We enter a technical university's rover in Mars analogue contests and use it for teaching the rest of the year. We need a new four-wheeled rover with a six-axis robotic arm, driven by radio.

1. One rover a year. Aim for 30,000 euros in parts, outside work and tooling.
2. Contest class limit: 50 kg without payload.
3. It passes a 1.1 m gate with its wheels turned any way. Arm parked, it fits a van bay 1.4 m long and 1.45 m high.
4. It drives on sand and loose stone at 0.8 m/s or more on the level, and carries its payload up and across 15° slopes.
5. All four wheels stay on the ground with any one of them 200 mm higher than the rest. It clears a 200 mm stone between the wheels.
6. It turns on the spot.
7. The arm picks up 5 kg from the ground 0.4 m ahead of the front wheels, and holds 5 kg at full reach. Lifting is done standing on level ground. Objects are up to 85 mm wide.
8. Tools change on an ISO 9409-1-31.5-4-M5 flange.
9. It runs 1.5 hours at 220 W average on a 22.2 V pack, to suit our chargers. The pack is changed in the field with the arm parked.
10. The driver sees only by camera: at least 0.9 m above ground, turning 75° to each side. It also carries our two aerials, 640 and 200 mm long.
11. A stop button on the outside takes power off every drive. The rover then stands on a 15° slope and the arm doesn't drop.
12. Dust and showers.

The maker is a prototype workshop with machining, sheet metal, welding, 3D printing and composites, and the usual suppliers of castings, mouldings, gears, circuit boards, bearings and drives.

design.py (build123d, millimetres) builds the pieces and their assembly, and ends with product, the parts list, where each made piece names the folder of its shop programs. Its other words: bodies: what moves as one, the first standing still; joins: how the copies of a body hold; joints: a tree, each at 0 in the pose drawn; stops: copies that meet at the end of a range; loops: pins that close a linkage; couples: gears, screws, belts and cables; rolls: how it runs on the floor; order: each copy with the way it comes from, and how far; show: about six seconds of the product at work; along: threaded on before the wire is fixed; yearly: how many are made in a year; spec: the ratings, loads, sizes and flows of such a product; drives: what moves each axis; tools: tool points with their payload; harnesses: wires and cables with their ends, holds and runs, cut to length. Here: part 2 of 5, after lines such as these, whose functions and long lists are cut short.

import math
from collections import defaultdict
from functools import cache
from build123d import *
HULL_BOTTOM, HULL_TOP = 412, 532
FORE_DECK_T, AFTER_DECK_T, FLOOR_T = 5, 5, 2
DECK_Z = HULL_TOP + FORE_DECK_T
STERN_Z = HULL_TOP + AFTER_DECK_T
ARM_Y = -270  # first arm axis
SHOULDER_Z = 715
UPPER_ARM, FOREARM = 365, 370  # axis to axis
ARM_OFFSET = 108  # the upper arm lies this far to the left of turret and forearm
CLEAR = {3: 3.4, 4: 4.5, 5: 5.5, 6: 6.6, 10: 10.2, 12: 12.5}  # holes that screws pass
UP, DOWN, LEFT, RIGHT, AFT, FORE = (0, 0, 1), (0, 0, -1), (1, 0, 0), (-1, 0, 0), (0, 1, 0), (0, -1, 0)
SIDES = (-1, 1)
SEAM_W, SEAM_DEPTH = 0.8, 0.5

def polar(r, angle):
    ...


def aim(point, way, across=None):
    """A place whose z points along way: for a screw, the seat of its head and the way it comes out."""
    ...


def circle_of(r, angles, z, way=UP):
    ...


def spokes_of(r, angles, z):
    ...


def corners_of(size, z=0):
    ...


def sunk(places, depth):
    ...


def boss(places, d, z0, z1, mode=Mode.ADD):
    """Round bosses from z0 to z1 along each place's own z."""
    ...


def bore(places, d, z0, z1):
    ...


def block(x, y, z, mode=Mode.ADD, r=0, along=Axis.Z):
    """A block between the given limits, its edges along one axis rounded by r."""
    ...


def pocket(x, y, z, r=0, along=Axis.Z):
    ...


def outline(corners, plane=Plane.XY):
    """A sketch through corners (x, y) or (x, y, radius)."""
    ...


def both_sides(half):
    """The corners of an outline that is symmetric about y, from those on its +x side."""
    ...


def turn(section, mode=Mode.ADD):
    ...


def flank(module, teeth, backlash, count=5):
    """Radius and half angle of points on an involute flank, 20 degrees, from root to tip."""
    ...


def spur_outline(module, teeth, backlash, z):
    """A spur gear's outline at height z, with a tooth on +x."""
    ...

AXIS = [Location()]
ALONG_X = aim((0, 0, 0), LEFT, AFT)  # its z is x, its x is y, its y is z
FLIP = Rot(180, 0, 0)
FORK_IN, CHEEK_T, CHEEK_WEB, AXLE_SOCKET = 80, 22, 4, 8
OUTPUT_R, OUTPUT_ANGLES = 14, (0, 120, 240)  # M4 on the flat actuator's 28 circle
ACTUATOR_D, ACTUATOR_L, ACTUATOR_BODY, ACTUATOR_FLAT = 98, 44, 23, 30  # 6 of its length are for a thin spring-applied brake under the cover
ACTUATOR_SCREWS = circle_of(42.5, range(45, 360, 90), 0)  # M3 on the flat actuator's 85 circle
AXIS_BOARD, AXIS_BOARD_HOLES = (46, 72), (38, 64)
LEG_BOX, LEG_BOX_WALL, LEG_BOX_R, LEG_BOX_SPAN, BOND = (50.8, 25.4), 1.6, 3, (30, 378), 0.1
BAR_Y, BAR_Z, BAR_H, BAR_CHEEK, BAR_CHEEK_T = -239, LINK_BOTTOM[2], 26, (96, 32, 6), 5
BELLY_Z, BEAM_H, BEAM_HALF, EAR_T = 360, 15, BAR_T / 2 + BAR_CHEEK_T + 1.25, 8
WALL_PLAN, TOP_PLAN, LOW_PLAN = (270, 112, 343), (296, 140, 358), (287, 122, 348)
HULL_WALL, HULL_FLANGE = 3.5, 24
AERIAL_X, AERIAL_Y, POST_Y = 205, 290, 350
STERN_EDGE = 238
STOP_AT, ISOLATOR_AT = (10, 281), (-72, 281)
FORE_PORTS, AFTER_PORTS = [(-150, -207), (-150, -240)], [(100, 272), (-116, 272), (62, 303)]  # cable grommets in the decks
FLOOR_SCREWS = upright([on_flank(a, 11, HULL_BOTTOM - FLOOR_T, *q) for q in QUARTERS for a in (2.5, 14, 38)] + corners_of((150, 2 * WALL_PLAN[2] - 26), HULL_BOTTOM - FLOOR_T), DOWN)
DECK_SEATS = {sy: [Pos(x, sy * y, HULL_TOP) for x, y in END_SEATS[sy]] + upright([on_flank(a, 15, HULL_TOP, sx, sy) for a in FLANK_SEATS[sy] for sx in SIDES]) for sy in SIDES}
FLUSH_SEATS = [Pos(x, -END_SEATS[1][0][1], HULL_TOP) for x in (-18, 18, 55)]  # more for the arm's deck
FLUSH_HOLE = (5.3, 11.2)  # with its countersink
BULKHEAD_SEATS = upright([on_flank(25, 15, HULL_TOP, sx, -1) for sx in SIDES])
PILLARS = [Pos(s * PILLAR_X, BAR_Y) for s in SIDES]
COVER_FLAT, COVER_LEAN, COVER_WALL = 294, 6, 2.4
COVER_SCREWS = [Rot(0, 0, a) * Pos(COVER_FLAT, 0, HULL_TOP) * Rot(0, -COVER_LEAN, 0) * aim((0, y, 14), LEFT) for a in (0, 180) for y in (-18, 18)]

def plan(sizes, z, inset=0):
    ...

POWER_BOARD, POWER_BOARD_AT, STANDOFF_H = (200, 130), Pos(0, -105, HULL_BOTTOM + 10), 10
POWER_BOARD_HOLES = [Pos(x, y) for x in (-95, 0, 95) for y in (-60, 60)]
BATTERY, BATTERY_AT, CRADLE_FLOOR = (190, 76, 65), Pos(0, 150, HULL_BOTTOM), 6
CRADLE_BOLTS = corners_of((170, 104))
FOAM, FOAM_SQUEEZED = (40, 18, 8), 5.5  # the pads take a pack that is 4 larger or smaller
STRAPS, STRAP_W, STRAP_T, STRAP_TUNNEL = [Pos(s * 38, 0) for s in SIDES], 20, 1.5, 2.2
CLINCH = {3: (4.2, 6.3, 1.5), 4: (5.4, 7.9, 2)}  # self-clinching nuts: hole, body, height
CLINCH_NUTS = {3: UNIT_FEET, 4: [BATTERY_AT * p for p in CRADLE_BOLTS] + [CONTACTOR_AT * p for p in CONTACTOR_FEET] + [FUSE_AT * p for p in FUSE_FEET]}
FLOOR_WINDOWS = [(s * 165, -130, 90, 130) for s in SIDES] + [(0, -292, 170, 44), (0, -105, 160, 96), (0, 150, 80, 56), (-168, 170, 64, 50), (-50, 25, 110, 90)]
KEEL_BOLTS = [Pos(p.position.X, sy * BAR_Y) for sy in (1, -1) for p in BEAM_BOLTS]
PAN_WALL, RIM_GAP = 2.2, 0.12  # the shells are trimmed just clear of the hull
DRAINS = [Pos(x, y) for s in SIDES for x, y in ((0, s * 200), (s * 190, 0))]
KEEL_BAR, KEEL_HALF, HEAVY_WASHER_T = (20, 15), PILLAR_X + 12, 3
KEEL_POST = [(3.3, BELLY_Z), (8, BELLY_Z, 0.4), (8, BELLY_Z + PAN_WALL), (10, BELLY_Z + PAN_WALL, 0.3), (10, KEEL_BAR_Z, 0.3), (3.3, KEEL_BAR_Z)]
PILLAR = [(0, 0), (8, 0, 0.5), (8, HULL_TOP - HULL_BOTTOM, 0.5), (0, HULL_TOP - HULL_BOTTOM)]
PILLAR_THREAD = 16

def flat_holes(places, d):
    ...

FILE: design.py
@cache
def make_floor_plate():
    with BuildPart() as floor:
        with BuildSketch(Plane.XY.offset(HULL_BOTTOM - FLOOR_T)):
            add(plan(WALL_PLAN, 0, 4))
            for x, y, wide, long in FLOOR_WINDOWS:
                with Locations((x, y)):
                    RectangleRounded(wide, long, 15, mode=Mode.SUBTRACT)
            flat_holes(FLOOR_SCREWS, 5)
            flat_holes(PILLARS + [Rot(0, 0, 180) * p for p in PILLARS], CLEAR[5])
            flat_holes(KEEL_BOLTS, CLEAR[6])
            flat_holes([POWER_BOARD_AT * p for p in POWER_BOARD_HOLES], CLEAR[3])
            for d, places in CLINCH_NUTS.items():
                flat_holes(places, CLINCH[d][0])
        extrude(amount=FLOOR_T)
    return floor.part


BULKHEAD_Y, BULKHEAD_T, BULKHEAD_FOOT, BULKHEAD_HALF = -172.5, 2.5, 20, 254
BULKHEAD_AT = aim((0, BULKHEAD_Y, DECK_Z), FORE, LEFT)
BULKHEAD_BOLTS = [Pos(s * x, BULKHEAD_SEATS[0].position.Y, DECK_Z + BULKHEAD_T) for s in SIDES for x in (30, 90, 150, 190)]


def bulkhead_wall():
    """From the end of the bend up to the cover."""
    with BuildSketch() as wall:
        with BuildLine():
            Line((-BULKHEAD_HALF, 2 * BULKHEAD_T), (BULKHEAD_HALF, 2 * BULKHEAD_T))
            ThreePointArc((-140, 80), (0, 91), (140, 80))
            for s in SIDES:
                ThreePointArc((s * 140, 80), (s * 190, 67), (s * 230, 45))
                ThreePointArc((s * 230, 45), (s * 247, 25), (s * BULKHEAD_HALF, 2 * BULKHEAD_T))
        make_face()
    return wall.sketch


def bulkhead_foot():
    """From the end of the bend forward; its y counts from the deck's edge."""
    with BuildSketch() as foot:
        add(outline(both_sides([(BULKHEAD_HALF - 10, -BULKHEAD_FOOT), (BULKHEAD_HALF, -2 * BULKHEAD_T)])))
        flat_holes([Pos(0, -BULKHEAD_Y) * p for p in BULKHEAD_BOLTS + BULKHEAD_SEATS], CLEAR[5])
    return foot.sketch


@cache
def make_bulkhead():  # it shuts the hull behind the cover's notch and carries the deck's edge from flank to flank
    t = BULKHEAD_T
    with BuildPart() as bulkhead:
        extrude(bulkhead_wall(), amount=t)
        extrude(Plane.XZ.reverse() * bulkhead_foot(), amount=t)
        with BuildSketch(Plane.YZ):
            with Locations((2 * t, 2 * t)):
                Circle(2 * t)
                Circle(t, mode=Mode.SUBTRACT)
            Rectangle(4 * t, 4 * t, mode=Mode.INTERSECT)
        extrude(amount=BULKHEAD_HALF, both=True)
    return bulkhead.part


@cache
def make_fore_deck():
    with BuildPart() as deck:
        with BuildSketch(Plane.XY.offset(HULL_TOP)) as face:
            add(plan((TOP_PLAN[0] - 12, TOP_PLAN[1] - 10, TOP_PLAN[2] - 1), 0))
            with Locations((0, BULKHEAD_Y)):
                Rectangle(600, 300, align=(Align.CENTER, Align.MAX), mode=Mode.INTERSECT)
            fillet(face.vertices().group_by(Axis.Y)[-1], 3)
            flat_holes(DECK_SEATS[-1] + PILLARS + BULKHEAD_SEATS + BULKHEAD_BOLTS + [BASE_DRIVE * p for p in SADDLE_SCREWS], CLEAR[5])
            flat_holes([ARM_FOOT], 58)
            flat_holes([ARM_FOOT * p for p in COLUMN_SCREWS], CLEAR[6])
            flat_holes([ENCODER_AT * p for p in ENCODER_HOLES] + [ARM_FOOT * p for p in BASE_GUARD_SCREWS], 3)
            flat_holes([Pos(*p) for p in FORE_PORTS], 16)
        extrude(amount=FORE_DECK_T)
        with Locations(*sunk(FLUSH_SEATS, -FORE_DECK_T)):
            CounterSinkHole(FLUSH_HOLE[0] / 2, FLUSH_HOLE[1] / 2, FORE_DECK_T, 90)
    return deck.part


AERIAL_FEET = {"thick": Pos(AERIAL_X, AERIAL_Y, STERN_Z), "thin": Pos(-AERIAL_X, AERIAL_Y, STERN_Z) * Rot(0, 0, 180)}
AERIAL_SCREWS = circle_of(16.5, (0, 120, 240), -AFTER_DECK_T, DOWN)
POST_SCREWS = [Pos(s * 7, 0, -AFTER_DECK_T) * FLIP for s in SIDES]
STOP_SCREWS = [p * FLIP for p in corners_of((48, 48), -AFTER_DECK_T)]
POST_FOOT, STOP_FOOT = Pos(0, POST_Y, STERN_Z), Pos(*STOP_AT, STERN_Z)
# A sill under the deck's edge shuts the gap to the cover: deck and cover press on its foam tape
SEAL_T, SEAL_SQUEEZED, COAMING = 3, 2, (3, 12)
SILL_SEAL = (STERN_EDGE - 15, STERN_EDGE + 5)
SILL = (SILL_SEAL[0] - COAMING[0], SILL_SEAL[1] + 8)
SILL_SCREWS = [Pos(s * x, SILL[1] - 4, STERN_Z) for s in SIDES for x in (50, 145)]
STERN_SCREWS = [at * p for at in AERIAL_FEET.values() for p in AERIAL_SCREWS] + [POST_FOOT * p for p in POST_SCREWS]


@cache
def make_after_deck():
    with BuildPart() as deck:
        with BuildSketch(Plane.XY.offset(HULL_TOP)):
            add(outline(both_sides([(AERIAL_X + 46, STERN_EDGE, 10), (AERIAL_X + 46, AERIAL_Y + 42, 44), (130, TOP_PLAN[2], 30), (30, TOP_PLAN[2], 4), (24, POST_Y + 22, 6)])))
            flat_holes(DECK_SEATS[1], CLEAR[5])
            flat_holes([STOP_FOOT * p for p in STOP_SCREWS] + SILL_SCREWS, 4)
            flat_holes([STOP_FOOT], 46)
            flat_holes([Pos(*ISOLATOR_AT)], 22.3)
            flat_holes([Pos(*p) for p in AFTER_PORTS], 16)
        extrude(amount=AFTER_DECK_T)
        with Locations(*STERN_SCREWS):
            CounterSinkHole(CLEAR[4] / 2, 4.48, 5, 90)
    return deck.part


@cache
def make_stern_sill():
    across = (-WALL_PLAN[0], WALL_PLAN[0])
    with BuildPart() as sill:
        block(across, SILL, (HULL_TOP - 5, HULL_TOP))
        block(across, (SILL_SEAL[1], SILL[1]), (HULL_TOP - 11, HULL_TOP))
        block(across, (SILL[0], SILL_SEAL[0]), (HULL_TOP, HULL_TOP + COAMING[1]))
        pocket(across, SILL_SEAL, (HULL_TOP - SEAL_SQUEEZED, HULL_TOP))
        extrude(plan(WALL_PLAN, HULL_TOP, HULL_FLANGE + 0.4), amount=20, both=True, mode=Mode.INTERSECT)
        bore(SILL_SCREWS, 2.8, -14, 0)
    return sill.part


@cache
def make_sill_seal():  # its ends are cut to butt on the hull's flange
    with BuildPart() as seal:
        block((-WALL_PLAN[0], WALL_PLAN[0]), SILL_SEAL, (HULL_TOP - SEAL_SQUEEZED, HULL_TOP - SEAL_SQUEEZED + SEAL_T))
        extrude(plan(WALL_PLAN, HULL_TOP, HULL_FLANGE), amount=20, both=True, mode=Mode.INTERSECT)
    return seal.part


@cache
def make_deck_pillar():
    with BuildPart() as pillar:
        turn(PILLAR)
        bore([Location(), Pos(0, 0, HULL_TOP - HULL_BOTTOM) * FLIP], 5, 0, PILLAR_THREAD)
    return pillar.part


COVER_RIM = [(0, -415), (72, -402), (139, -358), (204, -285), (261, -178), (289, -80), (296, 0), (289, 80), (269, 155), (234, 210), (170, 231), (80, 235), (0, 235)]
# The crown is a cubic through these controls: height, then the share of the rim's half beam, of its reach forward and of its reach aft
COVER_CROWN = [(0, 1, 1, 1), (74, 0.99, 0.9, 0.97), (114, 0.8, 0.36, 0.78), (115, 0, 0, 0)]
COVER_LEVELS = [[sum(math.comb(3, k) * t ** k * (1 - t) ** (3 - k) * v for k, v in enumerate(column)) for column in zip(*COVER_CROWN)] for t in (0.16 * n for n in range(7))]
PAN_LEVELS = [(0, 3), (14, 5), (28, 13), (39, 27), (47, 46), (52, 72)]  # depth under the hull, inset from its lower flange
NOTCH = [(140, -440), (137, -340, 60), (108, -177, 22), (-168, -177, 22), (-168, -270, 40), (-137, -310, 40), (-137, -440)]
# A flush hatch in the cover's after slope: the pack and the fuses come out through it while the arm stays parked
HATCH, HATCH_Y, HATCH_LAP, HATCH_LEDGE = (260, 174, 30), 116, 12, 10  # width, length, corner
LEDGE_DEPTH = COVER_WALL + SEAL_SQUEEZED
HATCH_SCREWS = [Pos(s * 110, HATCH_Y + y, HULL_TOP + z) for s in SIDES for y, z in ((-62, 107), (62, 80))]
HATCH_INSERTS = sunk(HATCH_SCREWS, 3)


@cache
def dome(wall):
    """The cover's outer body or, with a wall, the room under it."""
    height, (beam, fore, aft) = COVER_LEVELS[-1][0], (max(x for x, _ in COVER_RIM), -COVER_RIM[0][1], COVER_RIM[-1][1])
    with BuildPart() as body:
        for z, wide, front, back in COVER_LEVELS:
            with BuildSketch(Plane.XY.offset(HULL_TOP + z * (1 - wall / height))):
                with BuildLine():
                    Spline(*[(x * wide * (1 - wall / beam), y * (back * (1 - wall / aft) if y > 0 else front * (1 - wall / (fore - 70)))) for x, y in both_sides(COVER_RIM)], periodic=True)
                make_face()
        loft()
        for turned in (0, 180):
            with Locations(Rot(0, 0, turned) * Pos(COVER_FLAT, 0, HULL_TOP) * Rot(0, -COVER_LEAN, 0) * Pos(10 - wall, 0, 30)):
                Box(20, 200, 100, mode=Mode.SUBTRACT)
    return body.part


def hatch_plan(grow):
    with BuildSketch(Plane((0, HATCH_Y, HULL_TOP + 1))) as sketch:
        RectangleRounded(HATCH[0] + 2 * grow, HATCH[1] + 2 * grow, HATCH[2] + grow)
    return sketch.sketch


@cache
def make_cover():
    with BuildPart() as cover:
        add(dome(0))
        add(dome(COVER_WALL), mode=Mode.SUBTRACT)
        extrude(outline(NOTCH, Plane.XY.offset(HULL_TOP - 1)), amount=150, mode=Mode.SUBTRACT)
        extrude(hatch_plan(0), amount=150, mode=Mode.SUBTRACT)
        bore(COVER_SCREWS, 5, -5, 2)
        split(bisect_by=Plane.XY.offset(HULL_TOP + RIM_GAP), keep=Keep.TOP)
    return cover.part


@cache
def make_hatch_frame():
    with BuildSketch(Plane.XY.offset(HULL_TOP + 1)) as ring:
        add(hatch_plan(HATCH_LAP))
        add(hatch_plan(-HATCH_LEDGE), mode=Mode.SUBTRACT)
        with Locations(*[tuple(p.position)[:2] for p in HATCH_SCREWS]):
            Circle(12)
    with BuildPart() as rebate:
        extrude(hatch_plan(0), amount=150)
        add(dome(LEDGE_DEPTH), mode=Mode.SUBTRACT)
    with BuildPart() as frame:
        extrude(ring.sketch, amount=140)
        add(dome(LEDGE_DEPTH + 3), mode=Mode.SUBTRACT)
        boss(HATCH_INSERTS, 17, -9, 30)
        add(dome(COVER_WALL + BOND), mode=Mode.INTERSECT)
        add(rebate.part, mode=Mode.SUBTRACT)
        bore(HATCH_INSERTS, 13, 0, 30)
        bore(HATCH_INSERTS, 5, -7, 0)
    return frame.part


@cache
def make_hatch_seal():
    with BuildPart() as seal:
        extrude(hatch_plan(-0.5) - hatch_plan(0.5 - HATCH_LEDGE), amount=150)
        add(dome(LEDGE_DEPTH - SEAL_T), mode=Mode.INTERSECT)
        add(dome(LEDGE_DEPTH), mode=Mode.SUBTRACT)
    return seal.part


@cache
def make_hatch_lid():
    with BuildPart() as lid:
        extrude(hatch_plan(-0.6), amount=150)
        add(dome(COVER_WALL), mode=Mode.SUBTRACT)
        boss(HATCH_INSERTS, 12, 0, 30)
        add(dome(0), mode=Mode.INTERSECT)
        bore(HATCH_SCREWS, 4.8, -5, 0)
        bore(HATCH_SCREWS, 8.6, 0, 30)
    return lid.part


@cache
def belly(wall):
    """The belly pan's outer body or, with a wall, the room in it."""
    depth = HULL_BOTTOM - BELLY_Z
    with BuildPart() as body:
        loft([plan(LOW_PLAN, HULL_BOTTOM - z * (1 - wall / depth), inset + wall * (1 - inset / 90)) for z, inset in PAN_LEVELS])
    return body.part


@cache
def make_belly_pan():
    with BuildPart() as pan:
        add(belly(0))
        add(belly(PAN_WALL), mode=Mode.SUBTRACT)
        bore(KEEL_BOLTS[:2], 17, BELLY_Z - 1, BELLY_Z + 5)
        bore(KEEL_BOLTS[2:] + DRAINS, 8, BELLY_Z - 1, BELLY_Z + 5)
        split(bisect_by=Plane.XY.offset(HULL_BOTTOM - RIM_GAP), keep=Keep.BOTTOM)
    return pan.part


@cache
def make_keel_bar():  # with its two posts it takes the differential's load to the pillars, metal on metal
    along = lambda places: [aim((0, 0, KEEL_HALF + p.position.X), AFT) for p in places]
    with BuildPart() as bar:
        Box(*KEEL_BAR, 2 * KEEL_HALF, align=(Align.CENTER, Align.CENTER, Align.MIN))
        bore(along(KEEL_BOLTS[:2]), CLEAR[6], -10, 10)
        bore(along(PILLARS), CLEAR[5], -10, 10)
    return bar.part


@cache
def make_keel_post():
    with BuildPart() as post:
        turn(KEEL_POST)
    return post.part


@cache
def make_keel_block():  # it holds the stern of the belly pan
    top, low = HULL_BOTTOM - FLOOR_T, BELLY_Z + PAN_WALL
    with BuildPart() as keel:
        block((-KEEL_HALF, KEEL_HALF), (BAR_Y - 13, BAR_Y + 13), (low, top), r=8)
        for x in (-42, 0, 42):
            pocket((x - 18, x + 18), (BAR_Y - 20, BAR_Y + 20), (low + 7, top - 7), 6, Axis.Y)
        bore(KEEL_BOLTS[:2], CLEAR[6], low, top)
        bore(PILLARS, CLEAR[5], low, top)
        bore(PILLARS, 11, low, top - 8)
    return keel.part


@cache
def make_battery_cradle():
    long, wide = (size / 2 + FOAM_SQUEEZED for size in BATTERY[:2])
    with BuildPart() as cradle:
        block((-long - 2.5, long + 2.5), (-wide - 2.5, wide + 2.5), (0, CRADLE_FLOOR + 24), r=3)
        for x, _, _ in (p.position for p in CRADLE_BOLTS[::2]):
            block((x - 10, x + 10), (-60, 60), (0, 4), r=4)
        pocket((-long, long), (-wide, wide), (CRADLE_FLOOR, 40))
        for x in ((-22, 22), (-88, -54), (54, 88)):
            pocket(x, (-28, 28), (0, CRADLE_FLOOR), 8)
        for x, _, _ in (p.position for p in STRAPS):
            span = (x - STRAP_W / 2 - 1, x + STRAP_W / 2 + 1)
            pocket(span, (-wide, wide), (0, STRAP_TUNNEL))
            for s in SIDES:
                pocket(span, (s * BATTERY[1] / 2, s * wide), (0, CRADLE_FLOOR))
        bore(CRADLE_BOLTS, CLEAR[4], 0, 5)
    return cradle.part


# ---------------------------------------------------------------- aerials, stop button and camera post (each about its foot)
RADOMES = {"thick": (80, 728), "thin": (50, 268)}  # diameter, length
RADOME_WALL, AERIAL_FOOT_T, AERIAL_SPIGOT = 2, 10, 62
STOP_BOX_H = 90
POST, POST_WALL, POST_L, POST_FOOT_T = 30, 2, 343, 6
POST_BOLTS, POST_GROOVE = (25, POST_L - 15), (6, 0.6)
NECK_TOP = 34  # above the post's end
HEAD_PLATE_T, HEAD_GAP, PAN_X = 2, 30, 88
HEAD_SPACERS = [Pos(-24, 0), Pos(30, -12), Pos(30, 12), Pos(111, 0)]
NECK_SCREWS = [Pos(s * 8, 0) for s in SIDES]
SERVO_HOLES = [Pos(-10.1 + sx * 24.75, sy * 5) for sx in SIDES for sy in SIDES]
SERVO_TOP = 15.4  # end of the spline above the seat of the ears
HORN_D, HORN_T, HORN_FACE = 21, 2, SERVO_TOP + 1.5  # the servos' round horns
HORN_SCREWS = circle_of(7.5, range(45, 360, 90), -HORN_T, DOWN)
TILT_SERVO = aim((-38, 0, 62), LEFT, FORE)  # on the camera arm


def radome(d, length):
    with BuildPart() as tube:
        turn([(d / 2 - RADOME_WALL, 0), (d / 2, 0), (d / 2, length), (d / 2 - RADOME_WALL, length)])
    return tube.part


def radome_cap(d):
    with BuildPart() as cap:
        turn([(0, 0), (d / 2 + 0.15, 0), (d / 2 + 0.15, -11), (d / 2 + 1.8, -11), (d / 2 + 1.8, 2.4, 1), (0, 2.4)])
    return cap.part


def aerial_foot(d):
    inside = d / 2 - RADOME_WALL - 0.1
    with BuildPart() as foot:
        turn([(0, 0), (d / 2 + 2, 0), (d / 2 + 2, AERIAL_FOOT_T, 1), (inside, AERIAL_FOOT_T), (inside, AERIAL_SPIGOT, 1), (8.05, AERIAL_SPIGOT), (8.05, 2), (0, 2)])
        if d > 60:
            turn([(22, 6), (inside - 3, 6), (inside - 3, AERIAL_SPIGOT), (22, AERIAL_SPIGOT)], Mode.SUBTRACT)
        extrude(outline([(0, 2), (-d, 2), (-d, AERIAL_FOOT_T), (-inside - 1, AERIAL_FOOT_T), (-inside - 1, 40), (0, 40)], Plane.XZ), amount=5, both=True, mode=Mode.SUBTRACT)  # way out for the lead
        bore(sunk(AERIAL_SCREWS, AFTER_DECK_T), 5, -10, 0)
    return foot.part


@cache
def make_thick_radome():
    return radome(*RADOMES["thick"])


@cache
def make_thin_radome():
    return radome(*RADOMES["thin"])


@cache
def make_thick_radome_cap():
    return radome_cap(RADOMES["thick"][0])


@cache
def make_thin_radome_cap():
    return radome_cap(RADOMES["thin"][0])


@cache
def make_thick_aerial_foot():
    return aerial_foot(RADOMES["thick"][0])


@cache
def make_thin_aerial_foot():
    return aerial_foot(RADOMES["thin"][0])


@cache
def make_stop_box():
    with BuildPart() as box:
        block((-31, 31), (-31, 31), (0, STOP_BOX_H), r=8)
        chamfer(box.faces().sort_by(Axis.Z)[-1].edges(), 1)
        pocket((-28.5, 28.5), (-28.5, 28.5), (0, STOP_BOX_H - 3), 5.5)
        boss(corners_of((48, 48)), 10, 0, STOP_BOX_H - 2)
        bore(STOP_SCREWS, 2.8, -16, 0)
        bore(AXIS, 22.3, 0, STOP_BOX_H)  # IEC 60947-5-1, 22 mm
    return box.part


@cache
def make_camera_post():
    with BuildPart() as post:
        with BuildSketch():
            Rectangle(POST, POST)
            Rectangle(POST - 2 * POST_WALL, POST - 2 * POST_WALL, mode=Mode.SUBTRACT)
            with GridLocations(POST, 0, 2, 1):
                Rectangle(2 * POST_GROOVE[1], POST_GROOVE[0], mode=Mode.SUBTRACT)
        extrude(amount=POST_L)
        bore([aim((0, 0, z), AFT) for z in POST_BOLTS], CLEAR[4], -20, 20)
    return post.part


@cache
def make_post_foot():
    half = POST / 2 - POST_WALL - 0.1
    with BuildPart() as foot:
        block((-half, half), (-half, half), (0, 50), r=2)
        chamfer(foot.faces().sort_by(Axis.Z)[-1].edges(), 1)
        block((-21, 21), (-20, 20), (0, POST_FOOT_T), r=5)
        bore([aim((0, 0, POST_FOOT_T + 25), AFT)], CLEAR[4], -20, 20)
        bore(sunk(POST_SCREWS, AFTER_DECK_T), 5, -10, 0)
    return foot.part


@cache
def make_post_neck():
    half = POST / 2 - POST_WALL - 0.1
    with BuildPart() as neck:
        block((-half, half), (-half, half), (-28, 0), r=2)
        chamfer(neck.faces().sort_by(Axis.Z)[0].edges(), 1)
        block((-POST / 2, POST / 2), (-POST / 2, POST / 2), (0, 2), r=1)
        turn([(0, 0), (10, 0), (10, 15), (14, 19), (15, NECK_TOP), (0, NECK_TOP)])
        bore([aim((0, 0, -15), AFT)], CLEAR[4], -20, 20)
        bore(NECK_SCREWS, 2.8, NECK_TOP - 13, NECK_TOP)
    return neck.part


@cache
def make_head_plate():
    with BuildPart() as plate:
        with BuildSketch():
            with Locations((43.5, 0)):
                RectangleRounded(147, 34, 10)
            with Locations((PAN_X - 10.1, 0)):
                Rectangle(41, 20.6, mode=Mode.SUBTRACT)  # for a standard servo
            flat_holes(HEAD_SPACERS + [Pos(PAN_X, 0) * p for p in SERVO_HOLES], CLEAR[3])
            flat_holes(NECK_SCREWS, 4)
        extrude(amount=HEAD_PLATE_T)
    return plate.part


@cache
def make_camera_arm():
    """About the face of the pan servo's horn."""
    with BuildPart() as arm:
        extrude(outline([(7, 0), (7, 22, 10), (-38, 22, 3), (-38, 49), (-52, 49), (-52, 10, 13), (-7, 10, 3), (-7, 0)], Plane.XZ), amount=6, both=True)
        turn([(0, 0), (HORN_D / 2, 0), (HORN_D / 2, 6.5, 1.5), (0, 6.5)])
        block((-71, -38), (-20, 40), (46, 78), r=3, along=Axis.X)
        pocket((-68, -38), (-10.4, 30.6), (51.7, 72.3))
        pocket((-72, -48), (27, 45), (45, 79))  # way out for the lead
        pocket((-48, -38), (27, 33), (59.3, 64.7))  # its root slides down here as the servo goes in
        bore([TILT_SERVO * p for p in SERVO_HOLES], 2.3, -9, 0)
        bore(HORN_SCREWS, 1.7, -7.2, 0)
        bore(AXIS, 6.5, 0, 30)
    return arm.part


CAMERA_SCREWS = [aim((26 + s * 12, 14, -5), AFT) for s in SIDES]


@cache
def make_camera_case():
    """About the face of the tilt servo's horn, in the rover's directions."""
    with BuildPart() as case:
        block((0, 50), (-14, 14), (-29, 19), r=4, along=Axis.Y)
        pocket((5.7, 46.3), (-14, 11), (-25.3, 15.3))
        bore([ALONG_X * p for p in HORN_SCREWS], 1.7, -9, 0)
        bore([ALONG_X], 6.5, 0, 60)
        bore(CAMERA_SCREWS, CLEAR[3], -5, 0)
        pocket((19, 33), (5, 15), (-22, -13))  # for the plug
    return case.part


# ---------------------------------------------------------------- arm base (about the first axis, z = 0 on the deck)
ARM_FOOT = Pos(0, ARM_Y, DECK_Z)
JOINT_BASE, PLATE_T = 100, 8  # from a pitch axis to the underside of its base plate
TURRET_Z = SHOULDER_Z - JOINT_BASE - DECK_Z
COLUMN_TOP, COLUMN_SEAT = TURRET_Z - 9, TURRET_Z - 12
COLUMN = [(32.5, 0, 0.6), (68, 0, 0.5), (68, 6, 0.8), (40, 6), (40, COLUMN_TOP, 0.8), (30, COLUMN_TOP, 0.4), (30, COLUMN_SEAT), (32.5, COLUMN_SEAT)]
COLUMN_SCREWS = circle_of(60, range(0, 360, 60), 6)
COLUMN_SPACER = [(30, 7.05), (32.4, 7.05, 0.4), (32.4, COLUMN_SEAT - 7.05, 0.4), (30, COLUMN_SEAT - 7.05)]
SPINDLE = [(18, -0.1, 0.4), (25.005, -0.1, 0.6), (25.005, COLUMN_SEAT), (27, COLUMN_SEAT), (27, TURRET_Z - 8), (40.97, TURRET_Z - 8, 0.5), (40.97, TURRET_Z, 0.6),
           (24.97, TURRET_Z), (24.97, TURRET_Z + 3, 0.6), (18, TURRET_Z + 3, 0.5)]
RETAINER = [(0, -11.5), (5, -11.5, 0.4), (5, -3.1), (27, -3.1, 0.4), (27, -0.1, 0.3), (17.97, -0.1), (17.97, 2, 0.5), (0, 2)]
MAGNET_POCKET = (6.1, 3)
RETAINER_SCREWS = circle_of(21.5, range(0, 360, 90), -3.1, DOWN)
ENCODER_BOARD, ENCODER_HOLES = (80, 26), [Pos(s * 35, 0) for s in SIDES]
ENCODER_AT = Pos(0, ARM_Y, HULL_TOP - STANDOFF_H - 1.6)
BEVEL_MODULE, BEVEL_TEETH, BEVEL_FACE, BEVEL_BACK = 2, (15, 60), 15, 23  # BEVEL_BACK: from the cones' apex to the crown wheel's back
DRIVE_Z, DRIVE_R, DRIVE_ANGLE = TURRET_Z - BEVEL_BACK, 90, 198
BASE_DRIVE = ARM_FOOT * Rot(0, 0, DRIVE_ANGLE) * aim((DRIVE_R, 0, DRIVE_Z), RIGHT, FORE)  # the actuator's face: z toward the first axis, y up
SADDLE_SCREWS = [aim((x, -DRIVE_Z - FORE_DECK_T, z), FORE) for x in (-30, 30) for z in (-3, -19)]
SADDLE_DEPTH, SADDLE_SEAT, SADDLE_EYE = 24, ACTUATOR_D + 0.2, 50
SADDLE_TOP, SADDLE_WEB_R = 8, 46
CROWN_WHEEL_R, CROWN_WHEEL_ANGLES = 45, range(15, 360, 90)


@cache
def make_column():
    with BuildPart() as column:
        turn(COLUMN)
        bore(COLUMN_SCREWS, CLEAR[6], -6, 0)
    return column.part


@cache
def make_column_spacer():
    with BuildPart() as spacer:
        turn(COLUMN_SPACER)
    return spacer.part


@cache
def make_spindle():
    with BuildPart() as spindle:
        turn(SPINDLE)
        bore(circle_of(SMALL["fix_r"], FIX_ANGLES, TURRET_Z), 4, -8, 0)
        bore(RETAINER_SCREWS, 3, -12, 0)
    return spindle.part


@cache
def make_spindle_retainer():
    with BuildPart() as retainer:
        turn(RETAINER)
        bore(AXIS, MAGNET_POCKET[0], RETAINER[0][1], RETAINER[0][1] + MAGNET_POCKET[1])
        bore(RETAINER_SCREWS, CLEAR[3], -4, 0)
    return retainer.part


@cache
def make_drive_saddle():
    """About the base actuator's face."""
    with BuildPart() as saddle:
        with BuildSketch(Plane.XY.offset(-SADDLE_DEPTH)) as face:
            Circle(54)
            with Locations((0, SADDLE_TOP)):
                Rectangle(120, 60, align=(Align.CENTER, Align.MIN), mode=Mode.SUBTRACT)
            Circle(SADDLE_WEB_R)
            with Locations((0, -DRIVE_Z)):
                Rectangle(84, 30, align=(Align.CENTER, Align.MIN))
            fillet([v for v in face.vertices() if v.Y > -40 and abs(v.X) < SADDLE_WEB_R], 6.5)
        extrude(amount=SADDLE_DEPTH + CHEEK_WEB)
        bore(AXIS, SADDLE_SEAT, -SADDLE_DEPTH, 0)
        bore(AXIS, SADDLE_EYE, 0, CHEEK_WEB)
        bore(ACTUATOR_SCREWS, CLEAR[3], 0, CHEEK_WEB)
        bore(sunk(SADDLE_SCREWS, FORE_DECK_T), 5, -25, 0)
    return saddle.part


BASE_GUARD_FOOT = 2.5
BASE_GUARD_SCREWS = circle_of(76, (40, 140, 300), BASE_GUARD_FOOT)


@cache
def make_base_gear_guard():
    """About the first axis; the pinion goes in through the hole in its side."""
    top = TURRET_Z - 2.5
    with BuildPart() as guard:
        turn([(69, 0), (71, 0), (71, top), (62, top), (62, top - 2), (69, top - 2)])
        boss(BASE_GUARD_SCREWS, 13, -BASE_GUARD_FOOT, 0)
        bore(BASE_GUARD_SCREWS, CLEAR[3], -3, 0)
        bore([ARM_FOOT.inverse() * BASE_DRIVE], 36, 10, 40)
        pocket((-4, 4), (-75, 75), (0, 4))  # rain runs out here
    return guard.part


PINION_FLANGE, PINION_HUB_D, PINION_BORE = 12, 25, 12
PINION_FILLET = 1.5  # the overhung pinion bends the stub to 155 MPa in this fillet at rated torque, and 310 at peak
PINION_SHAFT = [(0, 4), (6, 4), (6, 1, 0.3), (22, 1, 0.5), (22, PINION_FLANGE, 1.5), (5.99, PINION_FLANGE), (5.99, 37, 0.6), (0, 37)]
FLANGE_SCREWS = circle_of(OUTPUT_R, OUTPUT_ANGLES, 8)
PINION_KEY, KEY_SEAT = (18, 4), aim((3.5, 0, 26), LEFT, UP)  # DIN 6885 A 4 x 4 x 18
PINION_SET_SCREW = spokes_of(PINION_HUB_D / 2, [0], 25)


@cache
def make_pinion_shaft():
    with BuildPart() as shaft:
        turn(PINION_SHAFT)
        fillet(shaft.edges().filter_by(GeomType.CIRCLE).filter_by_position(Axis.Z, PINION_FLANGE - 0.1, PINION_FLANGE + 0.1).sort_by(SortBy.RADIUS)[0], PINION_FILLET)
        with BuildSketch(Plane(KEY_SEAT)):
            SlotOverall(*PINION_KEY)
        extrude(amount=5, mode=Mode.SUBTRACT)
        bore(FLANGE_SCREWS, CLEAR[4], -8, 0)
        bore(FLANGE_SCREWS, 8, 0, 8)
    return shaft.part


def bevel_gear(teeth, mate, inner):
    """A straight bevel gear with its apex at the origin and its body on +z; inner closes its section between toe and heel."""
    cone = math.atan2(teeth, mate)
    reach, virtual = BEVEL_MODULE * math.hypot(teeth, mate) / 2, teeth / math.cos(cone)
    toe = 1 - BEVEL_FACE / reach
    on_heel = lambda rise: (reach * math.sin(cone) + rise * math.cos(cone), reach * math.cos(cone) - rise * math.sin(cone))
    side = [(x - BEVEL_MODULE * virtual / 2, y) for x, y in (polar(*p) for p in flank(BEVEL_MODULE, virtual, 0.3, 4))]
    side.insert(0, (-1.6 * BEVEL_MODULE, side[0][1]))
    heel = [Vector(on_heel(h)[0], w, on_heel(h)[1]) for h, w in side + [(h, -w) for h, w in reversed(side)]]
    root = on_heel(-1.25 * BEVEL_MODULE)
    with BuildPart() as gear:
        turn(inner(tuple(v * (toe - 0.01) for v in root), tuple(v * 1.01 for v in root)))
        with PolarLocations(0, teeth):
            add(Solid.make_loft([Wire.make_polygon(heel), Wire.make_polygon([p * toe for p in heel])], True))
    return gear.part


@cache
def make_crown_wheel():
    with BuildPart() as wheel:
        add(bevel_gear(*BEVEL_TEETH[::-1], lambda toe, heel: [(41, toe[1]), toe, heel, (heel[0] - 1, BEVEL_BACK), (41, BEVEL_BACK)]))
        bore(circle_of(CROWN_WHEEL_R, CROWN_WHEEL_ANGLES, BEVEL_BACK), 4, -7, 0)
    return wheel.part


@cache
def make_bevel_pinion():
    """About the base actuator's face."""
    with BuildPart() as pinion:
        with Locations(Pos(0, 0, DRIVE_R) * FLIP):
            add(bevel_gear(*BEVEL_TEETH, lambda toe, heel: [(0, toe[1]), toe, heel, (0, heel[1])]))
        boss(AXIS, PINION_HUB_D, PINION_FLANGE, DRIVE_R - 59)
        with Locations(Pos(0, 0, PINION_FLANGE) * FLIP):
            CounterSinkHole(PINION_BORE / 2, PINION_BORE / 2 + PINION_FILLET, DRIVE_R, 90)
        pocket((0, 7.8), (-PINION_KEY[1] / 2, PINION_KEY[1] / 2), (0, DRIVE_R))
        bore(PINION_SET_SCREW, 4, -6, 1)
    return pinion.part


# ---------------------------------------------------------------- pitch joints (x is the axis, the base looks down)
HOOD_R, HOOD_WALL, JOINT_FACE = 53, 2.5, 62
PLATE_R = HOOD_R - HOOD_WALL - 0.1
ACTUATOR_X = JOINT_FACE - PLATE_T  # the actuator's face
OUTPUT_H, DISC_T = 9, 7
DRUM_X, DRUM_END, DRUM_R = ACTUATOR_X + OUTPUT_H + DISC_T, 146, 52
# The large one is built round a size 25 gear set, 85 across, whose catalogue allows 108 N m on average and 176 at starts and stops
LARGE = dict(d=98, body=58, cap=20, pilot=66, output=60, fix_r=44, out_r=23, out_angles=range(0, 360, 45), recess=30, torque=(108, 176))
SMALL = dict(d=70, body=36, cap=13, pilot=50, output=44, fix_r=30.5, out_r=15.75, out_angles=range(45, 360, 90), recess=20, torque=(24, 54))
FIX_ANGLES = range(0, 360, 60)
BASE_SCREWS = circle_of(SMALL["fix_r"], FIX_ANGLES, PLATE_T - JOINT_BASE)
CROWN_WHEEL_SCREWS = circle_of(CROWN_WHEEL_R, CROWN_WHEEL_ANGLES, PLATE_T - JOINT_BASE)
UPRIGHT_SINK = 3  # their heads lie so deep in the base plate, to turn clear of the base gear guard
UPRIGHT_SCREWS = [aim((JOINT_FACE - PLATE_T / 2, y, UPRIGHT_SINK - JOINT_BASE), DOWN) for y in (-45, -37, -29, 29, 37, 45)]
SKIRT_SCREWS = spokes_of(HOOD_R, (90, 130, 230, 270), PLATE_T / 2 - JOINT_BASE) + [aim((40, s * HOOD_R, PLATE_T / 2 - JOINT_BASE), (0, s, 0)) for s in SIDES]
HOOD_SCREWS = [aim((JOINT_FACE - PLATE_T / 2, *polar(HOOD_R, a)), (0, *polar(1, a))) for a in (30, 150)]
DRUM_SCREW_R, DRUM_ANGLES, DRUM_FLOOR, DRUM_SEAM = 40, range(0, 360, 60), 9.5, 12
DRUM_SLEEVES = circle_of(DRUM_SCREW_R, DRUM_ANGLES, DRUM_X)
DRUM_SLEEVE = [(2.75, 0), (5, 0, 0.3), (5, DRUM_FLOOR - 1.5), (6.5, DRUM_FLOOR - 1.5, 0.2), (6.5, DRUM_FLOOR, 0.2), (2.75, DRUM_FLOOR)]
CAP_SCREWS = circle_of(45, (30, 150, 270), DRUM_END + 2)
SLANT = Pos(-HOOD_R, 0, -40) * Rot(0, 24, 0) * aim((0, 0, 0), RIGHT, FORE)  # the hood's slanted face: z out of it, y up it
SPOUTS = [SLANT * Pos(-x, y) * Rot(0, 0, a) for x, y, a in ((19, 41, -20), (21, 76, 25))]
SPOUT_L, SPOUT_TIE, SPOUT_SCREWS = 22, 11, [Pos(0, s * 13, 3) for s in SIDES]
ARM_CABLE_D = 9.4
VENT = aim((39, -HOOD_R - 4, -80.5), FORE)  # a membrane covers the hood's vent holes
TUBE_D, TUBE_WALL, TUBE_ANGLES = 70, 2, range(20, 380, 90)
DRUM_COLLAR, SPIGOT_L, SPIGOT_D = 62, 40, TUBE_D - 2 * TUBE_WALL - 0.6  # room for epoxy in the raw bore
SOCKET_COLLAR, SOCKET_L, SOCKET_BORE = 12, 34, 66.5
UPPER_TUBE_L, FORE_TUBE_L = UPPER_ARM - 2 * DRUM_COLLAR, FOREARM - 2 * (JOINT_BASE + SOCKET_COLLAR) - 1
TUBE_SCREW_IN, TUBE_INSIDE = 22, TUBE_D / 2 - TUBE_WALL
UPPER_TUBE = [(TUBE_INSIDE, 0), (TUBE_D / 2, 0), (TUBE_D / 2, UPPER_TUBE_L), (TUBE_INSIDE, UPPER_TUBE_L)]
BORED_END = [(TUBE_INSIDE, SOCKET_L + 2), (SOCKET_BORE / 2, SOCKET_L + 2), (SOCKET_BORE / 2, 0, 0.4), (TUBE_D / 2, 0)]
FORE_TUBE = BORED_END + [(r, FORE_TUBE_L - z, *c) for r, z, *c in reversed(BORED_END)]


def hood_body(wall):
    r, low = HOOD_R - wall, -JOINT_BASE - wall
    with BuildPart() as body:
        with BuildSketch(Plane.XY.offset(low)):
            Circle(r)
            Rectangle(JOINT_FACE + wall, 2 * r, align=(Align.MIN, Align.CENTER))
        extrude(amount=-low)
        with BuildSketch(Plane.XY):
            Circle(r)
            Rectangle(JOINT_FACE + wall, 2 * r, align=(Align.MIN, Align.CENTER))
            split(bisect_by=Plane.XZ, keep=Keep.BOTTOM)
        revolve(axis=Axis.X, revolution_arc=180)
        with BuildSketch(Plane.XZ.offset(r - 5)):  # raised panel on the front, and its twin on the back
            with Locations((22, -36)):
                RectangleRounded(66 - 2 * wall, 108 - 2 * wall, 12 - wall)
        with BuildSketch(Plane.XZ.offset(r + 4)):
            with Locations((25, -42)):
                RectangleRounded(58 - 2 * wall, 94 - 2 * wall, 6 - wall)
        panel = loft(ruled=True)
        mirror(panel, about=Plane.XZ)
        split(bisect_by=Plane(SLANT).offset(-wall), keep=Keep.BOTTOM)
    return body.part


@cache
def make_joint_hood():
    screws = [at * p for at in SPOUTS for p in SPOUT_SCREWS]
    with BuildPart() as hood:
        add(hood_body(0))
        add(hood_body(HOOD_WALL), mode=Mode.SUBTRACT)
        with BuildSketch(Plane.XY.offset(PLATE_T - JOINT_BASE), Plane((JOINT_FACE - 7, 0, 0), x_dir=DOWN, z_dir=LEFT)):  # seams along the skirt and the open side
            for r, mode in ((HOOD_R + 1, Mode.ADD), (HOOD_R - SEAM_DEPTH, Mode.SUBTRACT)):
                Circle(r, mode=mode)
                Rectangle(JOINT_BASE, 2 * r, align=(Align.MIN, Align.CENTER), mode=mode)
        extrude(amount=SEAM_W, mode=Mode.SUBTRACT)
        boss(screws, 7, -10.5, -4)
        bore(screws, 2.3, -12, 0)
        bore(SPOUTS, 15, -HOOD_WALL - 1, 1)
        bore(SKIRT_SCREWS + HOOD_SCREWS, CLEAR[3], -4, 1)
        bore([aim((x, -HOOD_R, z), FORE) for x, z in ((39, -83), (36.5, -79), (41.5, -79))], 3, -3, 8)  # vent
    return hood.part


@cache
def make_cable_spout():
    with BuildPart() as spout:
        with BuildSketch():
            SlotOverall(34, 11, rotation=90)
        extrude(amount=3)
        turn([(0, 0), (9.5, 0), (9.5, SPOUT_L, 1), (0, SPOUT_L)])
        r = ARM_CABLE_D / 2 + 0.5  # the lead slides through while the hood goes on or off
        turn([(0, 0), (7, 0), (r, 7), (r, 15), (7.5, SPOUT_L), (0, SPOUT_L)], Mode.SUBTRACT)
        pocket((-10, 0), (-10, 10), (SPOUT_TIE - 2, SPOUT_TIE + 2))  # then a tie draws it against the wall
        bore(SPOUT_SCREWS, 3.3, -3, 0)
    return spout.part


@cache
def make_base_plate():
    with BuildPart() as plate:
        with BuildSketch(Plane.XY.offset(-JOINT_BASE)):
            Circle(PLATE_R)
            Rectangle(JOINT_FACE, 2 * PLATE_R, align=(Align.MIN, Align.CENTER))
        extrude(amount=PLATE_T)
        bore(AXIS, SMALL["pilot"] + 0.04, -JOINT_BASE, 0)
        bore(BASE_SCREWS + CROWN_WHEEL_SCREWS + UPRIGHT_SCREWS, CLEAR[4], -10, 5)
        bore(BASE_SCREWS, 8, -10, -3.6)
        for s in SIDES:  # for the heads of the upright's screws
            pocket((JOINT_FACE - 8.5, JOINT_FACE + 8), (s * 25, s * 60), (-JOINT_BASE - 1, UPRIGHT_SINK - JOINT_BASE), 3)
        bore(SKIRT_SCREWS, 3, -10.5, 0)
    return plate.part


def upright_plate(size):
    screws = [ALONG_X * p for p in circle_of(size["fix_r"], FIX_ANGLES, ACTUATOR_X + 3.6)]
    with BuildPart() as plate:
        with BuildSketch(Plane.YZ.offset(ACTUATOR_X)):
            Circle(PLATE_R)
            Rectangle(2 * PLATE_R, JOINT_BASE - PLATE_T, align=(Align.CENTER, Align.MAX))
            Circle(size["pilot"] / 2 + 0.02, mode=Mode.SUBTRACT)
        extrude(amount=PLATE_T)
        bore(screws, CLEAR[4], -5, 0)
        bore(screws, 8, 0, 5)
        bore(UPRIGHT_SCREWS, 4, -19, 0)
        bore(HOOD_SCREWS, 3, -10.5, 0)
    return plate.part


@cache
def make_large_upright():
    return upright_plate(LARGE)


@cache
def make_small_upright():
    return upright_plate(SMALL)


def disc_section(size):
    seat, pilot = DRUM_X - DISC_T, size["recess"] / 2 - 0.02
    return [(5, seat - 3, 0.4), (pilot, seat - 3, 0.5), (pilot, seat), (DRUM_R, seat, 0.5), (DRUM_R, DRUM_X, 0.5), (31.9, DRUM_X), (31.9, DRUM_X + 2, 0.5), (5, DRUM_X + 2, 0.4)]

def output_disc(size):
    """About z, which is the joint's x."""
    with BuildPart() as disc:
        turn(disc_section(size))
        bore(circle_of(size["out_r"], size["out_angles"], DRUM_X + 2), CLEAR[5], -10, 0)
        bore(circle_of(DRUM_SCREW_R, DRUM_ANGLES, DRUM_X), 5, -10, 0)
    return disc.part


@cache
def make_large_output_disc():
    return output_disc(LARGE)


@cache
def make_small_output_disc():
    return output_disc(SMALL)


def drum_outside():
    seam, floor = DRUM_X + DRUM_SEAM, DRUM_R - SEAM_DEPTH
    revolve(outline([(DRUM_X, 0), (DRUM_END, 0), (DRUM_END, DRUM_R), (seam + SEAM_W, DRUM_R), (seam + SEAM_W, floor), (seam, floor), (seam, DRUM_R), (DRUM_X, DRUM_R)]), Axis.X)


def drum_inside():
    """Hollows a drum, and gives it the holes for its sleeves and the bosses for its cap."""
    caps, sleeves = ([ALONG_X * p for p in places] for places in (CAP_SCREWS, DRUM_SLEEVES))
    bore([ALONG_X], 2 * DRUM_R - 10, DRUM_X + DRUM_FLOOR, DRUM_END)
    bore([ALONG_X], 64, DRUM_X, DRUM_END)
    bore(sleeves, 10.2, 0, DRUM_FLOOR)
    bore(sleeves, 13.4, DRUM_FLOOR - 1.5, DRUM_FLOOR)
    boss(caps, 9, -14, -2)
    bore(caps, 2.3, -15, 0)


@cache
def make_arm_drum():
    tube = [Pos(ARM_OFFSET, 0)]
    with BuildPart() as drum:
        boss(tube, SPIGOT_D, 0, DRUM_COLLAR + SPIGOT_L)
        chamfer(drum.edges().sort_by(Axis.Z)[-1], 1)
        boss(tube, TUBE_D + 4, 0, DRUM_COLLAR)
        drum_outside()
        drum_inside()
        bore(tube, 48, 20, 200)
        bore([tube[0] * p for p in spokes_of(SPIGOT_D / 2, TUBE_ANGLES, DRUM_COLLAR + TUBE_SCREW_IN)], 6, -12, 1)
    return drum.part


@cache
def make_drum_sleeve():  # bonded in the drum and clamped to the disc: the screws bear on metal, and the nylon on the sleeves' sides
    with BuildPart() as sleeve:
        turn(DRUM_SLEEVE)
    return sleeve.part


@cache
def make_drum_cap():
    """About z, which is the joint's x."""
    with BuildPart() as cap:
        revolve(outline([(0, DRUM_END + 3), (38, DRUM_END + 2), (39, DRUM_END), (DRUM_R + 0.2, DRUM_END), (DRUM_R + 0.2, DRUM_END - 0.8), (DRUM_R + 4, DRUM_END - 0.8, 1), (DRUM_R + 4, DRUM_END + 4.5, 3), (0, DRUM_END + 6)], Plane.XZ), Axis.Z)
        bore(CAP_SCREWS, 3.3, -3, 0)
        bore(CAP_SCREWS, 6.4, 0, 5)
    return cap.part


def arm_tube(section, length):
    with BuildPart() as tube:
        turn(section)
        bore(tube_screws(length), CLEAR[5], -5, 1)
    return tube.part


def tube_screws(length):
    return [end * p for end in (Location(), Pos(0, 0, length) * FLIP) for p in spokes_of(TUBE_D / 2, TUBE_ANGLES, TUBE_SCREW_IN)]


@cache
def make_upper_arm_tube():
    return arm_tube(UPPER_TUBE, UPPER_TUBE_L)


@cache
def make_forearm_tube():
    return arm_tube(FORE_TUBE, FORE_TUBE_L)


def socket_section(pilot, hole):
    spigot, end = SOCKET_BORE / 2 - 0.04, SOCKET_COLLAR + SOCKET_L
    return [(hole / 2, -3, 0.4), (pilot / 2 - 0.02, -3, 0.5), (pilot / 2 - 0.02, 0), (HOOD_R, 0, 0.5), (HOOD_R, 3), (TUBE_D / 2 + 4, SOCKET_COLLAR - 2), (TUBE_D / 2 + 3, SOCKET_COLLAR),
            (spigot, SOCKET_COLLAR), (spigot, end, 1), (27, end, 0.5), (27, 7), (hole / 2, 7, 0.4)]


ELBOW_SOCKET, WRIST_SOCKET = socket_section(SMALL["pilot"], 42), socket_section(SMALL["recess"], 10)
SOCKET_HOLES = spokes_of(TUBE_D / 2, TUBE_ANGLES, SOCKET_COLLAR + TUBE_SCREW_IN)
ROLL_SCREWS = circle_of(SMALL["out_r"], SMALL["out_angles"], 7)


@cache
def make_elbow_socket():
    with BuildPart() as socket:
        turn(ELBOW_SOCKET)
        bore(circle_of(SMALL["fix_r"], FIX_ANGLES, 0), 4, 0, 11)
        bore(SOCKET_HOLES, 5, -10, 0)
    return socket.part


@cache
def make_wrist_socket():
    with BuildPart() as socket:
        turn(WRIST_SOCKET)
        bore(ROLL_SCREWS, CLEAR[5], -8, 0)
        bore(SOCKET_HOLES, 5, -10, 0)
    return socket.part


# ---------------------------------------------------------------- wrist and gripper (about the wrist's centre: z along the tool, y up)
BARREL_R, BARREL_BACK, HAND_FACE = 54, 68, 124
TOOL_FACE = HAND_FACE + OUTPUT_H
FACE_PLATE = [(SMALL["pilot"] / 2 + 0.02, HAND_FACE, 0.5), (BARREL_R, HAND_FACE, 0.5), (BARREL_R, HAND_FACE + PLATE_T, 1.5), (SMALL["pilot"] / 2 + 0.02, HAND_FACE + PLATE_T, 0.4)]
FACE_SCREWS = circle_of(46, range(30, 390, 60), HAND_FACE + 3.6)
HAND_FIX_SCREWS = circle_of(SMALL["fix_r"], FIX_ANGLES, HAND_FACE + 3.6)
BARREL_SPOUTS = [aim((*polar(BARREL_R + 1, a), 88), (*polar(1, a), 0), (*polar(1, a + 90), 0)) for a in (240, 170)]
PALM_BACK, PALM_FRONT, PALM_HALF, PALM_H, PALM_SLOT = TOOL_FACE + 12, 249, 46, 20, 12.8
TOOL_SCREWS = circle_of(SMALL["out_r"], SMALL["out_angles"], TOOL_FACE + 6.5)
TOOL_PIN = circle_of(SMALL["out_r"], [0], TOOL_FACE - 5)  # half of its 10 stands in the actuator's output
PALM_SIDE, PALM_PLATE = 51, (36, 14, 2)
PALM_PLATES = [aim((s * PALM_SIDE, 0, TOOL_FACE + 0.5 + PALM_PLATE[1] / 2), (s, 0, 0), (0, s, 0)) for s in SIDES]
PALM_SCREWS = [aim((sx * (PALM_SIDE + PALM_PLATE[2]), sy * 8, PALM_BACK - 6), (sx, 0, 0)) for sx in SIDES for sy in SIDES]
GRIP_MODULE, GRIP_TEETH, GRIP_BACKLASH = 1, (19, 57), 0.08
GRIP_MOTOR_Y, GRIP_MOTOR_Z = GRIP_MODULE * sum(GRIP_TEETH) / 2, 167
GRIP_GEAR_Z, GRIP_GEAR_W, SET_SCREW_Z = 147, 5, 155.5
GRIP_MOTOR = Pos(0, GRIP_MOTOR_Y, GRIP_MOTOR_Z) * FLIP
GRIP_MOTOR_HOLES = [Pos(0, -7) * p for p in circle_of(15.5, (30, 150, 270), 0)]
GRIP_PINION = [(3.01, GRIP_GEAR_Z, 0.3), (10.5, GRIP_GEAR_Z), (10.5, GRIP_GEAR_Z + GRIP_GEAR_W), (7, GRIP_GEAR_Z + GRIP_GEAR_W), (7, 159, 0.4), (3.01, 159, 0.3)]
GRIP_WHEEL = [(3.01, GRIP_GEAR_Z, 0.3), (29.5, GRIP_GEAR_Z), (29.5, GRIP_GEAR_Z + GRIP_GEAR_W), (7, GRIP_GEAR_Z + GRIP_GEAR_W), (7, 159), (5.6, 160), (5.6, 161), (3.01, 161, 0.3)]
SCREW_BEARING_Z, LEAD_COLLAR = 161, (172, 198)
THRUST_PLATE = (42, 18.6, 3)  # outside, hole, thickness
THRUST_SCREWS = circle_of(15.5, range(45, 360, 90), SCREW_BEARING_Z - THRUST_PLATE[2], DOWN)
LEAD_PITCH, LEAD_THREAD, LEAD_TAIL_THREAD = 1.25, (202, 238), (138, 147.5)
LEAD_SCREW = [(0, LEAD_TAIL_THREAD[0]), (2.995, LEAD_TAIL_THREAD[0], 0.6), (2.995, SCREW_BEARING_Z + 0.3), (4, SCREW_BEARING_Z + 0.3, 0.3), (4, LEAD_COLLAR[0]), (5, LEAD_COLLAR[0]),
              (5, LEAD_COLLAR[1]), (4, LEAD_COLLAR[1] + 1), (4, LEAD_THREAD[1] - 1), (2.98, LEAD_THREAD[1]), (2.98, 250, 0.5), (0, 250)]
CRANK_PIVOT, INNER_PIVOT, FINGER_REACH = (36, 220), (17, 240), (8, 76)  # (x, z); both links reach from their pivots by FINGER_REACH
DRIVE_PIN, KNEE_SCREWS = (12.5, 216), ((66, 248), (72, 257))
OUTER_TIP, INNER_TIP = (tuple(a + b for a, b in zip(p, FINGER_REACH)) for p in (CRANK_PIVOT, INNER_PIVOT))
GRIP_TRAVEL = (-5.3, 9.9)  # of the nut: jaws shut, and 96 apart
PAD_FACE, PAD_T, PAD_Z, JAW_H = 18, 3, (325, 356), 15
JAW_SCREW = [aim((32, 0, 334), LEFT)]  # it takes a scoop or a hook
GRIP_BOARD = aim((0, -PALM_H - 10, 200), FORE, LEFT)
PALM_BRIDGE = aim((-34, -PALM_H - 22, 192), FORE, LEFT)  # the top of the bridge to which the lead from the hand is tied
NOSE_SCREWS = corners_of((8, 31), PALM_FRONT + 8)
SLIDER, SLIDER_TRAVEL, SLIDER_LEVER = (35, 9, 6.5), 20, (4, 10)  # the potentiometer that reads the nut
NUT_EYE = SLIDER_LEVER[0] + 0.1
SLIDER_AT = aim((0, -PALM_SLOT - 1.5, DRIVE_PIN[1] + sum(GRIP_TRAVEL) / 2), AFT, UP)
PLAN_XZ = Plane((0, 0, 0), x_dir=LEFT, z_dir=FORE)


def pins(*spots):
    return [aim((x, 0, z), AFT) for x, z in spots]


def lever(*eyes):
    """A lever's outline in the fingers' plane, from eye to eye; an eye is (x, z, radius)."""
    with BuildSketch(PLAN_XZ) as sketch:
        for (x0, z0, r0), (x1, z1, r1) in zip(eyes, eyes[1:]):
            along, spread = math.degrees(math.atan2(z1 - z0, x1 - x0)), math.degrees(math.acos((r0 - r1) / math.hypot(x1 - x0, z1 - z0)))
            on = lambda x, z, r, a: (x + polar(r, along + a)[0], z + polar(r, along + a)[1])
            with BuildLine():
                ThreePointArc(*[on(x0, z0, r0, a) for a in (spread, 180, -spread)])
                ThreePointArc(*[on(x1, z1, r1, a) for a in (-spread, 0, spread)])
                for s in SIDES:
                    Line(on(x0, z0, r0, s * spread), on(x1, z1, r1, s * spread))
            make_face()
    return sketch.sketch


@cache
def make_wrist_yoke():
    screws = [at * p for at in BARREL_SPOUTS for p in SPOUT_SCREWS]
    with BuildPart() as yoke:
        extrude(outline([(DRUM_X + 2, 0), (DRUM_END - 3, 0), (DRUM_END - 3, 114), (0, 114), (0, BARREL_BACK + 3), (DRUM_X + 2, BARREL_BACK + 3, 10)], PLAN_XZ), amount=38, both=True)
        fillet(yoke.edges().filter_by(Axis.Z).group_by(Axis.X)[-1], 30)
        drum_outside()
        turn([(0, BARREL_BACK), (BARREL_R, BARREL_BACK, 3), (BARREL_R, HAND_FACE), (0, HAND_FACE)])
        with Locations(*sunk(BARREL_SPOUTS, 2)):  # flats for the spouts
            Box(20, 34, 4)
        pocket((DRUM_X + 10, DRUM_END - 8), (-33, 33), (0, 109), 25)
        pocket((0, DRUM_X + 30), (-32, 32), (BARREL_BACK + 8, 109))
        bore(AXIS, 2 * BARREL_R - 8, BARREL_BACK + 4, HAND_FACE)
        drum_inside()
        boss(sunk(FACE_SCREWS, 3.6), 11, -14, 0)
        bore(sunk(FACE_SCREWS, 3.6), 5, -9, 0)
        boss(screws, 7, -10.5, -4)
        bore(screws, 2.3, -12, 0)
        bore(BARREL_SPOUTS, 15, -8, 1)
    return yoke.part


@cache
def make_face_plate():
    with BuildPart() as plate:
        turn(FACE_PLATE)
        bore(FACE_SCREWS + HAND_FIX_SCREWS, CLEAR[4], -5, 0)
        bore(FACE_SCREWS + HAND_FIX_SCREWS, 8, 0, 5)
    return plate.part


ADAPTER_HALF = 46


@cache
def make_tool_adapter():  # ISO 9409-1-31.5-4-M5
    with BuildPart() as adapter:
        with BuildSketch(Plane.XY.offset(TOOL_FACE)) as face:
            Circle(34)
            Rectangle(2 * ADAPTER_HALF, 2 * PALM_H)
            fillet(face.vertices(), 6)
        extrude(amount=PALM_BACK - TOOL_FACE)
        boss(AXIS, SMALL["recess"] - 0.04, TOOL_FACE - 3, TOOL_FACE)
        bore(AXIS, 14, TOOL_FACE - 3, PALM_BACK)
        bore(TOOL_SCREWS, CLEAR[5], -7, 0)
        bore(TOOL_SCREWS, 10, 0, 7)
        bore(TOOL_PIN, 5, 5, 20)
        bore(PALM_SCREWS, 4, -19, 0)
    return adapter.part


@cache
def make_palm():
    posts = [GRIP_BOARD * p for p in corners_of(AXIS_BOARD_HOLES)]
    motor = [Pos(0, GRIP_MOTOR_Y + 7)]
    with BuildPart() as palm:
        extrude(outline(both_sides([(PALM_SIDE, PALM_BACK), (PALM_SIDE, 160, 10), (PALM_HALF, 180, 10), (PALM_HALF, 226, 10), (24, PALM_FRONT, 8)]), PLAN_XZ), amount=PALM_H, both=True)
        boss(AXIS, 66, PALM_BACK, 163)  # gear case
        boss(motor, 42, PALM_BACK, GRIP_MOTOR_Z)
        for s in SIDES:
            block((s * (ADAPTER_HALF + 0.1), s * PALM_SIDE), (-PALM_PLATE[0] / 2, PALM_PLATE[0] / 2), (TOOL_FACE + 0.5, PALM_BACK))
        boss(posts[::2] + posts[1::2], 7, -11, 0)
        bore(posts, 2.3, -10, 0)
        x, y, z = PALM_BRIDGE.position
        block((x - 7, x + 7), (y, -PALM_H), (z - 4, z + 4), r=2, along=Axis.Y)
        pocket((x - 2.5, x + 2.5), (y + 2.5, y + 5), (z - 4, z + 4))
        bore(AXIS, 61, PALM_BACK, 160)
        bore(motor, 38, PALM_BACK, GRIP_MOTOR_Z - 3.5)
        bore([GRIP_MOTOR], 12.3, 0, 5)
        bore([GRIP_MOTOR * p for p in GRIP_MOTOR_HOLES], CLEAR[3], 0, 5)
        bore(AXIS, THRUST_PLATE[0] + 1, 150, SCREW_BEARING_Z)
        bore(AXIS, 22.1, 150, LEAD_COLLAR[0])
        bore(AXIS, 17, 150, 200)
        bore(THRUST_SCREWS, 2.8, -17, 0)
        pocket((-40, 40), (-PALM_SLOT - 2, PALM_SLOT + 2), (178, 198), 5)
        with Locations(SLIDER_AT):
            Box(SLIDER[0] + 0.3, SLIDER[1] + 0.3, 10, align=(Align.CENTER, Align.CENTER, Align.MAX), mode=Mode.SUBTRACT)
            Box(SLIDER_TRAVEL + 6, 5, 6, mode=Mode.SUBTRACT)
        pocket((-60, 60), (-PALM_SLOT, PALM_SLOT), (198, 260))
        bore([aim((0, 0, SET_SCREW_Z), AFT)], 4.5, -40, 70)  # for the key of the set screws
        bore(pins(*[(s * x, z) for s in SIDES for x, z in (CRANK_PIVOT, INNER_PIVOT)]), 5.1, -PALM_H, PALM_H)
        bore(NOSE_SCREWS, 1.7, -17, 0)
        bore(PALM_SCREWS, CLEAR[4], -8, 0)
    return palm.part


@cache
def make_palm_plate():
    with BuildPart() as plate:
        with BuildSketch():
            RectangleRounded(*PALM_PLATE[:2], 1.5)
            flat_holes([PALM_PLATES[0].inverse() * p for p in PALM_SCREWS[:2]], CLEAR[4])
        extrude(amount=PALM_PLATE[2])
    return plate.part


@cache
def make_thrust_plate():  # it keeps the lead screw's bearing in when the jaws open
    outside, hole, thickness = THRUST_PLATE
    with BuildPart() as plate:
        with BuildSketch():
            Circle(outside / 2)
            Circle(hole / 2, mode=Mode.SUBTRACT)
            flat_holes(THRUST_SCREWS, 3.8)
        extrude(amount=thickness)
    return plate.part


@cache
def make_nose_block():
    with BuildPart() as nose:
        block((-7.5, 7.5), (0.1 - PALM_SLOT, PALM_SLOT - 0.1), (239, PALM_FRONT + 1))
        block((-7.5, 7.5), (-19, 19), (PALM_FRONT, 261), r=2)
        bore(AXIS, 6.2, 239, 253)
        bore(NOSE_SCREWS, 2.5, -8, 0)
        bore(NOSE_SCREWS, 4.7, 0, 5)
    return nose.part


@cache
def make_gripper_pinion():
    with BuildPart() as pinion:
        turn(GRIP_PINION)
        extrude(spur_outline(GRIP_MODULE, GRIP_TEETH[0], GRIP_BACKLASH, GRIP_GEAR_Z), amount=20, mode=Mode.INTERSECT)
        bore(spokes_of(0, [0], SET_SCREW_Z), 3, 0, 8)
    return pinion.part
